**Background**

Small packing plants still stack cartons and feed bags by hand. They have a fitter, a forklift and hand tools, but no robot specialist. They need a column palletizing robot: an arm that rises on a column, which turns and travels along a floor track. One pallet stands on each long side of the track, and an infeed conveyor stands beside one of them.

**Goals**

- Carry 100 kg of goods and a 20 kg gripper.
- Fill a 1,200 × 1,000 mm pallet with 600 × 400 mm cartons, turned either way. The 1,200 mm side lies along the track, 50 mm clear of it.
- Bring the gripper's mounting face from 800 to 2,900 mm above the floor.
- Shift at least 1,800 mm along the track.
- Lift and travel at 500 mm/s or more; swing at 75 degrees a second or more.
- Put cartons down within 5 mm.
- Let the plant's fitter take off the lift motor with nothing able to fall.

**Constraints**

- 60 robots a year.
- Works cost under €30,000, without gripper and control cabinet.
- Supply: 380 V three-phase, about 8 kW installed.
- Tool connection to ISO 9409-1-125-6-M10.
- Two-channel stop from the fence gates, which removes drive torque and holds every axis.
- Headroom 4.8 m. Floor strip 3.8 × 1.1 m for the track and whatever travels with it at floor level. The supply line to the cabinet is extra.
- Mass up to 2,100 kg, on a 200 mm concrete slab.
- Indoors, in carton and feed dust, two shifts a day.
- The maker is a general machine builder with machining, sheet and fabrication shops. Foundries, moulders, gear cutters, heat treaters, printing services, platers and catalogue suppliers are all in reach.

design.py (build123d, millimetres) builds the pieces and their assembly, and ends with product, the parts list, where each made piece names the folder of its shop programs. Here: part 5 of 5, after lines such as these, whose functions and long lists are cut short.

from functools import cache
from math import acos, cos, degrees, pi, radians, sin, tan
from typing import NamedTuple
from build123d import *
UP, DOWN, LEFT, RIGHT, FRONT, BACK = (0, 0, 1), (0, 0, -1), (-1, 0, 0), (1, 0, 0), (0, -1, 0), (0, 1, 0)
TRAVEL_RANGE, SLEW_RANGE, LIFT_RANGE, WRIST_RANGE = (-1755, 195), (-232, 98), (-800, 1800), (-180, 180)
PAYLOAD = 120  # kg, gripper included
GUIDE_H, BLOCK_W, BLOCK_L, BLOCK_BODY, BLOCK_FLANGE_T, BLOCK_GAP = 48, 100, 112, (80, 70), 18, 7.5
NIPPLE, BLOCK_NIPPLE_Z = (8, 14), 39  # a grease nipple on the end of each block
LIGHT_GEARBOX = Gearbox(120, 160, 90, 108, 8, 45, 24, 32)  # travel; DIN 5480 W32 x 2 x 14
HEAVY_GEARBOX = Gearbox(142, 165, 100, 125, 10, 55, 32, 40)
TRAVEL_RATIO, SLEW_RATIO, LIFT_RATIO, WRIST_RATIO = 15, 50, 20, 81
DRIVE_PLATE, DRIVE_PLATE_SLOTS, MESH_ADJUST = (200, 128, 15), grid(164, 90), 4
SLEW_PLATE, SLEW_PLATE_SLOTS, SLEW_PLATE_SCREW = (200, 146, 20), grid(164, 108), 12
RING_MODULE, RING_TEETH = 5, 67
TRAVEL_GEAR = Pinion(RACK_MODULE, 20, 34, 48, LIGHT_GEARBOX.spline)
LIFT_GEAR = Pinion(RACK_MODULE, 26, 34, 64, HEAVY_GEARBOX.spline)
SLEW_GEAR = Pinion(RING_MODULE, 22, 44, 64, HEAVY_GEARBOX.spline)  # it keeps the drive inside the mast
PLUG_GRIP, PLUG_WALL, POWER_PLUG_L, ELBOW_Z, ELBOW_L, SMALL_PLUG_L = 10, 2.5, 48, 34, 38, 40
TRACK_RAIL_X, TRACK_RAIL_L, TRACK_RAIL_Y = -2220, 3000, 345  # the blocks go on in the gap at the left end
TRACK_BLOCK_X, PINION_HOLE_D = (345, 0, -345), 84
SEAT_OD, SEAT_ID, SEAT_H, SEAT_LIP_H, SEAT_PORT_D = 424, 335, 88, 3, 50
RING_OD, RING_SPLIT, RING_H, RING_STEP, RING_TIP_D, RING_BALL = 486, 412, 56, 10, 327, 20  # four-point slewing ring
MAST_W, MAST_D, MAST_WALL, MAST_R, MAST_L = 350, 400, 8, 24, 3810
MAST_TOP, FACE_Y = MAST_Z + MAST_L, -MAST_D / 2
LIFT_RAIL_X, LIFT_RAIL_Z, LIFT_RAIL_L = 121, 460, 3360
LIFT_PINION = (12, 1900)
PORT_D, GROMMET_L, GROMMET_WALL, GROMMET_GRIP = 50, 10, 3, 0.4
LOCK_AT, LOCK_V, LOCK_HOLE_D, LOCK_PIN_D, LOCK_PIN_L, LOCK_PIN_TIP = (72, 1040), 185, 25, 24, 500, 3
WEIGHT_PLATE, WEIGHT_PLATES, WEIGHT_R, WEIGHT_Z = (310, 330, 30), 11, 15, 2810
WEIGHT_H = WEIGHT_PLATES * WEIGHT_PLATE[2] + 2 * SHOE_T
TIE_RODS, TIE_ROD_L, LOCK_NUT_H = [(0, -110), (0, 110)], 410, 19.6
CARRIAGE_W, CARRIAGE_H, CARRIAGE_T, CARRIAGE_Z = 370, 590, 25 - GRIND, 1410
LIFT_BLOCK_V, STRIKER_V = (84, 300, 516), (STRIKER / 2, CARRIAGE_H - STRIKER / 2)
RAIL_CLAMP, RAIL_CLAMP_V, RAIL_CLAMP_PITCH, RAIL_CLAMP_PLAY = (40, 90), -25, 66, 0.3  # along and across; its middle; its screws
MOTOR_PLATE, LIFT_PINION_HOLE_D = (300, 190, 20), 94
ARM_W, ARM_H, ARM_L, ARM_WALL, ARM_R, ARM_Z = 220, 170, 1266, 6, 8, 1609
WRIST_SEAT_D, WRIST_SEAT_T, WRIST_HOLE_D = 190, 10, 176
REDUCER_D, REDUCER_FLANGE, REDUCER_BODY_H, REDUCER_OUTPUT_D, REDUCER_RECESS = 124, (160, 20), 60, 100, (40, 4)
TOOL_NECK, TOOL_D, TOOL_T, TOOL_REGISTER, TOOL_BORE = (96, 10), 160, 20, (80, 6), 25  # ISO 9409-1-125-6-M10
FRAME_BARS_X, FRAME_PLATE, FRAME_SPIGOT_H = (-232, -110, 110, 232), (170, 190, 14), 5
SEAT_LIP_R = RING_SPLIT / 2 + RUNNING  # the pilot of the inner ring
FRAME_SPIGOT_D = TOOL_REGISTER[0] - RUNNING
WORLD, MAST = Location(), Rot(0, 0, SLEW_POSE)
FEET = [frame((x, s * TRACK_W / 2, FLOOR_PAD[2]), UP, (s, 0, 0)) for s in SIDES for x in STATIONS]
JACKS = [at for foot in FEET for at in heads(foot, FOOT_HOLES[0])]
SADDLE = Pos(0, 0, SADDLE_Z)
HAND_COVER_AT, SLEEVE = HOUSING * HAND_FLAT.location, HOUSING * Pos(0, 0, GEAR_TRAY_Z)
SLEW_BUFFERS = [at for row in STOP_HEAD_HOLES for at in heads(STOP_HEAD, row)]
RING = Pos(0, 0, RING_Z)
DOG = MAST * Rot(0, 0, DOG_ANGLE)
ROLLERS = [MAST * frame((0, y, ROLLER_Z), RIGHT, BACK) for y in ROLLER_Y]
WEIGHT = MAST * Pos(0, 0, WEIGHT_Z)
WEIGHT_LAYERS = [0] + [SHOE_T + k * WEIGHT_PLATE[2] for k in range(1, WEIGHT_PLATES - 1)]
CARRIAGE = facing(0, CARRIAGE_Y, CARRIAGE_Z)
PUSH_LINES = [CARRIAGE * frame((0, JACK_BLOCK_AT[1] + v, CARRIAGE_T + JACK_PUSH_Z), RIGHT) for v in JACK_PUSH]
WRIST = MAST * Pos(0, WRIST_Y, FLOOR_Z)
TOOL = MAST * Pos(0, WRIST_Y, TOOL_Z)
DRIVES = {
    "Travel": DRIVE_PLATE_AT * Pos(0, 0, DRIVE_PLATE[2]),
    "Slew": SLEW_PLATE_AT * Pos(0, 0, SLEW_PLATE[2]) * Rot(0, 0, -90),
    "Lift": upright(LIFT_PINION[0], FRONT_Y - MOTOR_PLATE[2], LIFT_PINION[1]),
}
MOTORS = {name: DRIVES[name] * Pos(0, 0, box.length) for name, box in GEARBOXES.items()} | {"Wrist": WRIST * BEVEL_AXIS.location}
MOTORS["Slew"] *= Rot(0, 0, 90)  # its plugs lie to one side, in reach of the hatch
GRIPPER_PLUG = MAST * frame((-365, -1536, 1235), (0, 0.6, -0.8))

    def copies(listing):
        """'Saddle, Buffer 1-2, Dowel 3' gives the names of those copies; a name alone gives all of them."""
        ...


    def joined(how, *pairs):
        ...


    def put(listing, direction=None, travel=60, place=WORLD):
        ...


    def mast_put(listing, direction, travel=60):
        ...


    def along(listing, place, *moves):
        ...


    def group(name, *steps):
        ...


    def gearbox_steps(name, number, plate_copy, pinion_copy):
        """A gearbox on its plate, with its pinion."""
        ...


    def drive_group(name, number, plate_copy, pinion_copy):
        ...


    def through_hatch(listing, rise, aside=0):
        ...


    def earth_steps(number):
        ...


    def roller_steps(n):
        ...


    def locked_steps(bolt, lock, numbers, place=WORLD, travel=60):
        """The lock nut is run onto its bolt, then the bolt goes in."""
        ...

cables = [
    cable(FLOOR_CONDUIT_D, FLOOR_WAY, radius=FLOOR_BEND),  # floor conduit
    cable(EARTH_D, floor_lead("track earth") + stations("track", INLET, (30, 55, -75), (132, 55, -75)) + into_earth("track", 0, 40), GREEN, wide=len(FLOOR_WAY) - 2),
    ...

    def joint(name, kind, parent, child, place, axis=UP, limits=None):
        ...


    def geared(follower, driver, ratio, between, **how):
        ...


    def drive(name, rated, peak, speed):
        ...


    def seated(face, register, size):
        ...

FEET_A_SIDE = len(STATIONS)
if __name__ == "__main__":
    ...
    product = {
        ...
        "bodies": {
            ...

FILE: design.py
            "wrist rotor": copies("Wrist servo rotor, Wrist reducer input"),
        },
        # All welds are MAG fillets, but for the butt seams of the arm, the housing, the skirt and the mast's foot,
        # and the two seams between the dog and its plate, which are 6 mm deep and dressed flush.
        "joins": joined(
            "weld", ("Cross tube", "Track beam"), ("Rack ledge", "Track beam 2"), ("Foot guard", "Foot plate 3-4"), ("Chain tray", "Cross tube, Inlet plate"), ("Inlet plate", "Cross tube 1"),
            ("Home flag", "Track beam 1"), ("Travel stop 1", "Cross tube 1"), ("Travel stop 2", "Cross tube 4"),
            ("Track rail pad", "Track beam 1"), ("Track datum pad", "Track beam 2"), *[(f"Left end plate {n}, Right end plate {n}", f"Track beam {n}") for n in (1, 2)],
            *[(f"Foot rib {2 * k + 1}-{2 * k + 2}", f"Foot plate {k + 1}, Track beam {k // FEET_A_SIDE + 1}") for k in range(len(FEET))],
            ("Chain post", "Post foot, Post head"), ("Ring seat, Housing front, Housing rear, Stop post", "Base plate"), ("Housing front, Housing rear", "Housing lid"),
            ("Housing front, Stop post", "Housing rear"), ("Stop head", "Stop post"), ("Gear tray", "Ring seat, Cable sleeve"), ("Slew dog", "Drum skirt, Dog plate"),
            ("Mast foot front, Mast foot rear, Drum skirt, Front rib, Rear rib, Dog plate", "Mast flange"), ("Mast tube, Weight rest", "Mast foot front, Mast foot rear"),
            ("Mast foot rear, Front rib, Lift stop 1, Stop backing 1, Pin holster, Harness post", "Mast foot front"), ("Rear rib", "Mast foot rear"),
            ("Lift rail pad, Lift datum pad, Lift rack pad", "Mast foot front, Mast tube"), ("Roller cheek, Hood lug", "Mast cap"),
            ("Lifting lug, Lift stop 2, Stop backing 2, Cap bar, Switch holder, Mast conduit bracket", "Mast tube"),
            ("Arm left half", "Arm right half, Arm gusset 1, Tip bar 1, Arm conduit bracket, Wrist seat"), ("Arm right half", "Arm gusset 2, Tip bar 2, Wrist seat"),
            ("Arm left half, Arm right half, Arm gusset", "Arm flange"), ("Frame bar", "Frame end tube"), ("Frame plate", "Frame bar 2-3"),
            ("Frame cap 1-2", "Frame end tube 1"), ("Frame cap 3-4", "Frame end tube 2"), ("Gripper pad 1-2", "Frame bar 1-2"), ("Gripper pad 3-4", "Frame bar 3-4"),
        ) + joined(
            "press", ("Dowel 1-2", "Saddle"), ("Dowel 3-4", "Carriage plate"), ("Dowel 5-6", "Slewing ring outer"), ("Dowel 7-8, Lead grommet 3", "Turntable"),
            ("Track datum pin", "Track datum pad"), ("Lift datum pin", "Lift datum pad"), ("Rack pin 1-2", "Rack ledge"), ("Rack pin 3-4", "Lift rack pad"),
            ("Output pin", "Tool flange"), ("Tool pin", "Frame plate"), ("Lock pin handle", "Lock pin"), ("Roller bearing outer 1-2", "Head roller 1"),
            ("Roller bearing outer 3-4", "Head roller 2"), ("Grommet 1", "Mast foot rear"), ("Grommet 2", "Arm left half"), ("Slew grommet", "Cable sleeve"),
            ("Seat grommet", "Ring seat"), ("Lead grommet 1-2", "Saddle"), ("Blanking plug", "Mast flange"),
        ) + joined("snap", ("Axle clip 1", "Roller axle 1"), ("Axle clip 2", "Roller axle 2"))
        + joined("rests", ("Lock pin handle", "Pin holster"), *[(f"Foot plate {n}", f"Floor pad {n}") for n in range(1, len(FEET) + 1)])
        + joined("glue", *[(f"Pleated cover {n}", f"Cover end frame {n}, Cover saddle frame {n}") for n in (1, 2)])
        + joined("clamp", *[(f"{name} servo rotor", f"{name} gearbox input") for name in DRIVES], ("Wrist servo rotor", "Wrist reducer input")),
        "joints": [
            joint("travel", "slide", "track", "saddle", SADDLE, RIGHT, TRAVEL_RANGE),
            joint("slew", "hinge", "saddle", "mast", RING * Pos(0, 0, RING_H / 2), UP, SLEW_RANGE),
            joint("lift", "slide", "mast", "carriage", CARRIAGE * Pos(0, CARRIAGE_H / 2, 0), BACK, LIFT_RANGE),
            joint("wrist", "hinge", "carriage", "tool", WRIST, UP, WRIST_RANGE),
            joint("counterweight", "slide", "mast", "counterweight", WEIGHT * Pos(0, 0, WEIGHT_H / 2), UP, (-LIFT_RANGE[1], -LIFT_RANGE[0])),
            joint("gripper plug", "ball", "carriage", "gripper plug", GRIPPER_PLUG) | {"slack": True},  # it dangles on its conduit until a gripper is fitted
            *[joint(name, "hinge", "mast", name, at) for name, at in zip(("front roller", "rear roller"), ROLLERS)],
            *[joint(f"{name.lower()} pinion", "hinge", body, f"{name.lower()} pinion", DRIVES[name]) for name, body in zip(DRIVES, ("saddle", "mast", "carriage"))],
            *[joint(f"{name.lower()} rotor", "hinge", body, f"{name.lower()} rotor", MOTORS[name]) for name, body in zip(MOTORS, ("saddle", "mast", "carriage", "carriage"))],
        ],
        "stops": [
            {"joint": "travel", "at": TRAVEL_RANGE[0], "between": ["Striker-1", "Buffer-1"]},
            {"joint": "travel", "at": TRAVEL_RANGE[1], "between": ["Striker-1", "Buffer-4"]},
            {"joint": "lift", "at": LIFT_RANGE[0], "between": ["Striker-3", "Buffer-5"]},
            {"joint": "lift", "at": LIFT_RANGE[1], "between": ["Striker-4", "Lift buffer-1"]},
        ],
        "couples": [
            geared("travel pinion", "travel", degrees(1 / TRAVEL_GEAR.pitch_r), "Rack pinion, Travel rack"),
            geared("slew pinion", "slew", -RING_TEETH / SLEW_GEAR.teeth, "Slew pinion, Slewing ring inner"),
            geared("lift pinion", "lift", degrees(1 / LIFT_GEAR.pitch_r), "Lift pinion, Lift rack"),
            *[geared(f"{name.lower()} rotor", f"{name.lower()} pinion", ratio, f"{name} gearbox input, {name} gearbox output", unit=True)
              for name, ratio in zip(DRIVES, (TRAVEL_RATIO, SLEW_RATIO, LIFT_RATIO))],
            geared("wrist rotor", "wrist", WRIST_RATIO, "Wrist reducer input, Wrist reducer output", unit=True),
            {"follows": "counterweight", "drive": "lift", "ratio": -1, "cable": True},
        ],
        # Motor torque x ratio x efficiency (0.95 on a rack, 0.9 at the ring, 0.8 in the wrist), over the pinion's radius on a slide.
        # The peaks are set by the drives' current limits, and lie within the gearboxes' ratings. The slew's dog meets a buffer half a degree past each end of the range.
        "drives": [drive("Travel", 3000, 4800, 600), drive("Slew", 950, 1700, 75), drive("Lift", 4500, 13000, 600), drive("Wrist", 150, 400, 180)],
        "tools": [{"on": "Tool flange-1", "at": TOOL.position, "payload_kg": PAYLOAD}],
        "slings": [[cloth, "track", "saddle"] for cloth in copies("Pleated cover")],
        "cables": cables,
        "order": [
            put("Track beam 1"), put("Cross tube", BACK), put("Track beam 2", BACK), put("Track rail pad, Track datum pad, Rack ledge", UP), put("Left end plate", LEFT), put("Right end plate", RIGHT),
            put(f"Foot plate 1-{FEET_A_SIDE}", FRONT), put(f"Foot plate {FEET_A_SIDE + 1}-{len(FEET)}", BACK), put("Foot rib", UP, 150), put("Foot guard, Home flag", FRONT, 100),
            put("Chain tray, Travel stop", UP, 150), put("Inlet plate", UP, 100), put("Floor pad", DOWN, 30), *locked_steps("Levelling screw", "Levelling nut", range(1, len(JACKS) + 1), travel=160),
            put("Buffer 1-2", RIGHT), put("Buffer 3-4", LEFT), *earth_steps(1),
            put("Track datum pin, Rack pin 1", UP), put("Track rail, Travel rack", UP), put("Track rail screw, Travel rack screw", UP), put("Rack pin 2", UP),
            *[along(f"Track block {2 * k + 1}-{2 * k + 2}", WORLD, (TRACK_RAIL_X - BLOCK_L / 2 - NIPPLE[1] - 2 - x, 0, 0), (0, 0, 100)) for k, x in enumerate(TRACK_BLOCK_X)],
            put("Inlet fitting", UP, 100), put("Inlet screw", LEFT, 250), put("Drag chain, Drag chain foot, Lead clamp", UP, 100),
            put("Chain foot screw 1-2, Lead clamp screw 1", FRONT), put("Chain foot screw 3-4, Lead clamp screw 2", BACK),
            group("saddle", put("Saddle"), put("Striker 1-2, Lead clip", DOWN), put("Lead clip screw", DOWN), put("Striker screw 1-4, Dowel 1-2, Lead grommet 1-2", UP), *earth_steps(2)),
            along("@saddle", WORLD, (0, 0, 100), (-60, 0, 0), (0, 0, 300)), put("Saddle screw", UP),
            put("Pleated cover, Cover end frame, Cover saddle frame", UP, 100), put("Cover end screw", LEFT), put("Cover tab screw", UP), put("Switch plate", FRONT), put("Switch plate screw, Home switch 1", FRONT),
            put("Switch nut 1", FRONT), group("post", put("Post foot"), put("Chain post", UP), put("Post head", UP)), put("@post", UP, 320),
            put("Post screw", UP, 100), put("Post head screw", UP), put("Lubricator 1", UP), put("Lubricator screw 1-2", UP, 120),
            group(
                "housing", put("Ring seat"), put("Gear tray", UP), put("Cable sleeve", UP), put("Base plate", DOWN), put("Housing front", UP, 200), put("Housing rear", UP, 200),
                put("Housing lid", UP, 100), put("Stop post", UP, 220), put("Stop head", UP),
                along("Seat grommet", WORLD, (GROMMET_L + 5, 0, 0), (0, 0, 240)),
            ),
            put("@housing", UP, 320), put("Base washer", UP, 260), put("Base bolt", UP, 260), put("Connector, Air bulkhead", RIGHT), put("Connector screw", RIGHT),
            put("Slew buffer 1", UP, 60, SLEW_BUFFERS[0]), put("Slew buffer 2", UP, 60, SLEW_BUFFERS[1]), put("Home switch 2", UP), put("Switch nut 2", UP),
            put("Hand cover", UP, 40, HAND_COVER_AT), put("Hand cover screw", UP, 40, HAND_COVER_AT),
            drive_group("Travel", 1, "Drive plate", "Rack pinion"), put("@travel drive", UP, 400), put("Slot washer 1-4", UP, 100), put("Drive plate screw", UP, 100),
            put("Slewing ring inner, Slewing ring outer", UP, 200), put("Ring screw, Dowel 5-6", UP, 200), put("Turntable", UP, 240), put("Turntable screw, Slew grommet, Dowel 7-8, Lead grommet 3", UP, 100),
            group(
                "mast", put("Mast foot front"), mast_put("Stop backing 1, Harness post", BACK, 220), mast_put("Mast foot rear", BACK), put("Weight rest", UP, 700), put("Mast tube", UP),
                put("Stop backing 2", UP, 480), put("Cap bar", UP), put("Mast flange", DOWN), put("Drum skirt", DOWN, 120), put("Slew dog", UP, 100), put("Dog plate", RIGHT, 150, DOG),
                mast_put("Front rib 1, Rear rib 1, Lifting lug 1, Switch holder, Mast conduit bracket, Pin holster", LEFT, 150), mast_put("Front rib 2, Rear rib 2, Lifting lug 2", RIGHT, 150),
                mast_put("Lift rail pad, Lift datum pad, Lift rack pad, Lift stop", FRONT, 120), mast_put("Lift datum pin, Rack pin 3", FRONT, 100),
                mast_put("Lift rail, Lift rack", FRONT, 100), mast_put("Lift rail screw, Lift rack screw", FRONT, 100), mast_put("Rack pin 4", FRONT, 100),
                put("Buffer 5", UP), put("Lift buffer", DOWN), mast_put("Grommet 1, Home switch 3", LEFT, 160), mast_put("Switch nut 3", LEFT, 160),
                along("Rail clamp", MAST, (0, 0, LIFT_RAIL_Z + LIFT_RAIL_L + BLOCK_L - CARRIAGE_Z - RAIL_CLAMP_V), (0, -100, 0)),
                *[along(f"Lift block {2 * k + 1}-{2 * k + 2}", MAST, (0, 0, LIFT_RAIL_Z + LIFT_RAIL_L + BLOCK_L - CARRIAGE_Z - v), (0, -100, 0)) for k, v in enumerate(LIFT_BLOCK_V)],
            ),
            put("@mast", UP, 520), *[along(f"Mast bolt {numbers}", MAST, (0, 0, 100), Vector(side) * 300) for numbers, side in (("1-3", LEFT), ("4-6", RIGHT), ("7-10", BACK))],
            put("Blanking plug", UP, 30), mast_put("Cable duct", LEFT, 200), mast_put("Duct screw", LEFT, 200),
            through_hatch("Lubricator 2", 180, -70), through_hatch("Lubricator screw 3-4", 180, -70),
            group("slew gearbox", *gearbox_steps("Slew", 2, "Slew drive plate", "Slew pinion")), through_hatch("@slew gearbox", 240),
            through_hatch("Slew plate washer", 220), through_hatch("Slew plate screw", 220),
            group("slew servo", put("Slew servo stator, Slew servo rotor"), mast_put("Power plug 2, Encoder plug 2", RIGHT, 100)),
            through_hatch("@slew servo", 55, -30), through_hatch("Servo screw 5-8", 275),
            along("Harness clamp, Harness clip", MAST, (0, 60, 0), (40, 0, 0), (0, MAST_D / 2, 0)), mast_put("Harness clamp screw, Harness clip screw with thread lock", BACK, 260),
            group(
                "weight", put("Weight plate 1"), put("Tie rod", UP, 80), put("Tie rod nut 1-2", DOWN), put("Weight shoe 1", UP, TIE_ROD_L),
                *[put(f"Weight plate {k + 1}", UP, TIE_ROD_L) for k in range(1, len(WEIGHT_LAYERS))], put("Weight shoe 2", UP, 100), put("Weight top plate", UP, 100), put("Tie rod nut 3-4", UP),
                *locked_steps("Chain anchor", "Anchor nut", (3, 4)),
            ),
            put("@weight", UP, MAST_TOP - WEIGHT_Z + 60),  # it is lowered on to the lock pin, and its chains are hung through the upper window

            group("head", put("Mast cap"), put("Roller cheek, Hood lug", DOWN), *roller_steps(1), *roller_steps(2)),
            put("@head", UP, 140), put("Mast cap screw", UP),
            group("carriage", put("Carriage plate"), mast_put("Striker 3-4", BACK), mast_put("Striker screw 5-8, Dowel 3-4", FRONT), *locked_steps("Chain anchor", "Anchor nut", (1, 2))),
            mast_put("@carriage", FRONT, 100), mast_put("Carriage screw", FRONT),
            drive_group("Lift", 3, "Motor plate", "Lift pinion"), mast_put("@lift drive", FRONT, 120), mast_put("Slot washer 5-10, Jack block", FRONT), mast_put("Motor plate screw, Jack block screw", FRONT),
            *locked_steps("Mesh jack screw", "Mesh jack nut", (1, 2), PUSH_LINES[0]), mast_put("Side cover 2", RIGHT), mast_put("Side cover 1", FRONT, 120), mast_put("Side cover screw 1-3", LEFT), mast_put("Side cover screw 4-6", RIGHT),
            group(
                "arm", put("Arm left half"), mast_put("Wrist seat, Tip bar 1", RIGHT, 120), mast_put("Arm right half", RIGHT, 120), mast_put("Tip bar 2", FRONT), mast_put("Arm flange", BACK),
                put("Arm gusset", UP, 120), mast_put("Arm conduit bracket", LEFT),
                group("wrist drive", put("Wrist reducer case, Wrist reducer output, Wrist reducer input"), mast_put("Wrist servo stator, Wrist servo rotor", BACK), mast_put("Wrist servo screw", BACK, 220)),
                along("@wrist drive", MAST, (0, 0, WRIST_SEAT_T + 1), (0, -600, 0)), put("Reducer screw", DOWN), along("Wrist power plug, Encoder plug 4", MAST, (0, PLUG_GRIP + 2, 0), (0, 0, 200)),
                group("tool flange", put("Tool flange"), put("Output pin", UP)), put("@tool flange", DOWN), put("Tool flange screw", DOWN),
                put("Grommet 2, Wrist cover", UP, 120), put("Wrist cover screw", UP, 120), mast_put("Conduit fitting", LEFT), mast_put("Tip cover", FRONT), mast_put("Tip cover screw", FRONT),
            ),
            mast_put("@arm", FRONT, 100), along("Arm bolt 1-2, Arm bolt 5-6", MAST, (0, -80, 0), (-500, 0, 0)), mast_put("Arm bolt 3-4, Arm bolt 7-10", FRONT, ARM_L + 100),
            mast_put("Lubricator 3", LEFT, 120), mast_put("Lubricator screw 5-6", LEFT, 140),
            group(
                "tool frame", put("Frame plate"), mast_put("Frame bar 2", LEFT), mast_put("Frame bar 3", RIGHT), put("Gripper pad", DOWN), mast_put("Frame bar 1", LEFT), mast_put("Frame bar 4", RIGHT),
                mast_put("Frame end tube 1", FRONT), mast_put("Frame end tube 2", BACK), mast_put("Frame cap 1, Frame cap 3", LEFT), mast_put("Frame cap 2, Frame cap 4", RIGHT), put("Tool pin", UP),
            ),
            put("@tool frame", DOWN, 100), put("Frame screw", DOWN),
            mast_put("Conduit holder", LEFT, 120), mast_put("Holder screw", FRONT), *earth_steps(3), *earth_steps(4),
            mast_put("Hood", FRONT, 140), put("Hood screw 1-3", UP), mast_put("Hood screw 4", LEFT), mast_put("Hood screw 5", RIGHT),
            group("lock pin", put("Lock pin"), mast_put("Lock pin handle", FRONT)), along("@lock pin", MAST, (0, 0, LOCK_PIN_L), (-200, 0, 0)), mast_put("Hatch", BACK, 120), mast_put("Hatch screw", BACK, 120),
            put("Gripper plug", DOWN), put("Cabinet plug", UP),
        ],
        "show": [
            {"move": {"lift": -450}, "seconds": 1},
            {"move": {"lift": 1300}, "seconds": 1.5},
            {"move": {"travel": -1100, "slew": -130, "wrist": 90}, "seconds": 2},
            {"move": {"lift": 300}, "seconds": 1},
            {"move": {"travel": 0, "slew": 0, "wrist": 0, "lift": 0}, "seconds": 2},
        ],
        "carries": [{"on": copies("Gripper pad"), "newtons": round(9.81 * PAYLOAD)}],
        "tolerances": {
            "Drive plate": seated((0, DRIVE_PLATE[1] / 2 - 5, DRIVE_PLATE[2]), (LIGHT_GEARBOX.pilot / 2, 0, DRIVE_PLATE[2] / 2), "H7"),
            "Slew drive plate": seated((0, SLEW_PLATE[1] / 2 - 5, SLEW_PLATE[2]), (HEAVY_GEARBOX.pilot / 2, 0, SLEW_PLATE[2] / 2), "H7"),
            "Motor plate": seated((0, MOTOR_PLATE[1] / 2 - 5, MOTOR_PLATE[2]), (LIFT_PINION[0] + HEAVY_GEARBOX.pilot / 2, 0, MOTOR_PLATE[2] / 2), "H7"),
            "Ring seat": seated((SEAT_ID / 2 + 5, 0, SEAT_H), (SEAT_LIP_R, 0, SEAT_H + 1), "H7"),
            "Wrist seat": seated((WRIST_SEAT_D / 2 - 5, 0, WRIST_SEAT_T), (REDUCER_D / 2, 0, 0), "H7"),
            "Tool flange": seated((0, TOOL_REGISTER[0] / 2 + 5, 0), (TOOL_REGISTER[0] / 2, 0, TOOL_REGISTER[1] / 2), "H7"),
            "Frame plate": seated((0, FRAME_SPIGOT_D / 2 + 5, FRAME_PLATE[2]), (FRAME_SPIGOT_D / 2, 0, FRAME_PLATE[2] + FRAME_SPIGOT_H / 2), "h7"),
            "together": [["Saddle", "Base plate"], ["Carriage plate", "Arm flange"], ["Turntable", "Mast flange"]],
        },
        "stands": False,
        "mounted": copies("Foot plate"),
        "spec": {
            "grams": 1_830_000,
            "mates": [["Tool flange-1", "PCD 125"]],
            "volts": 380,
            "watts": 8000,
        },
    }
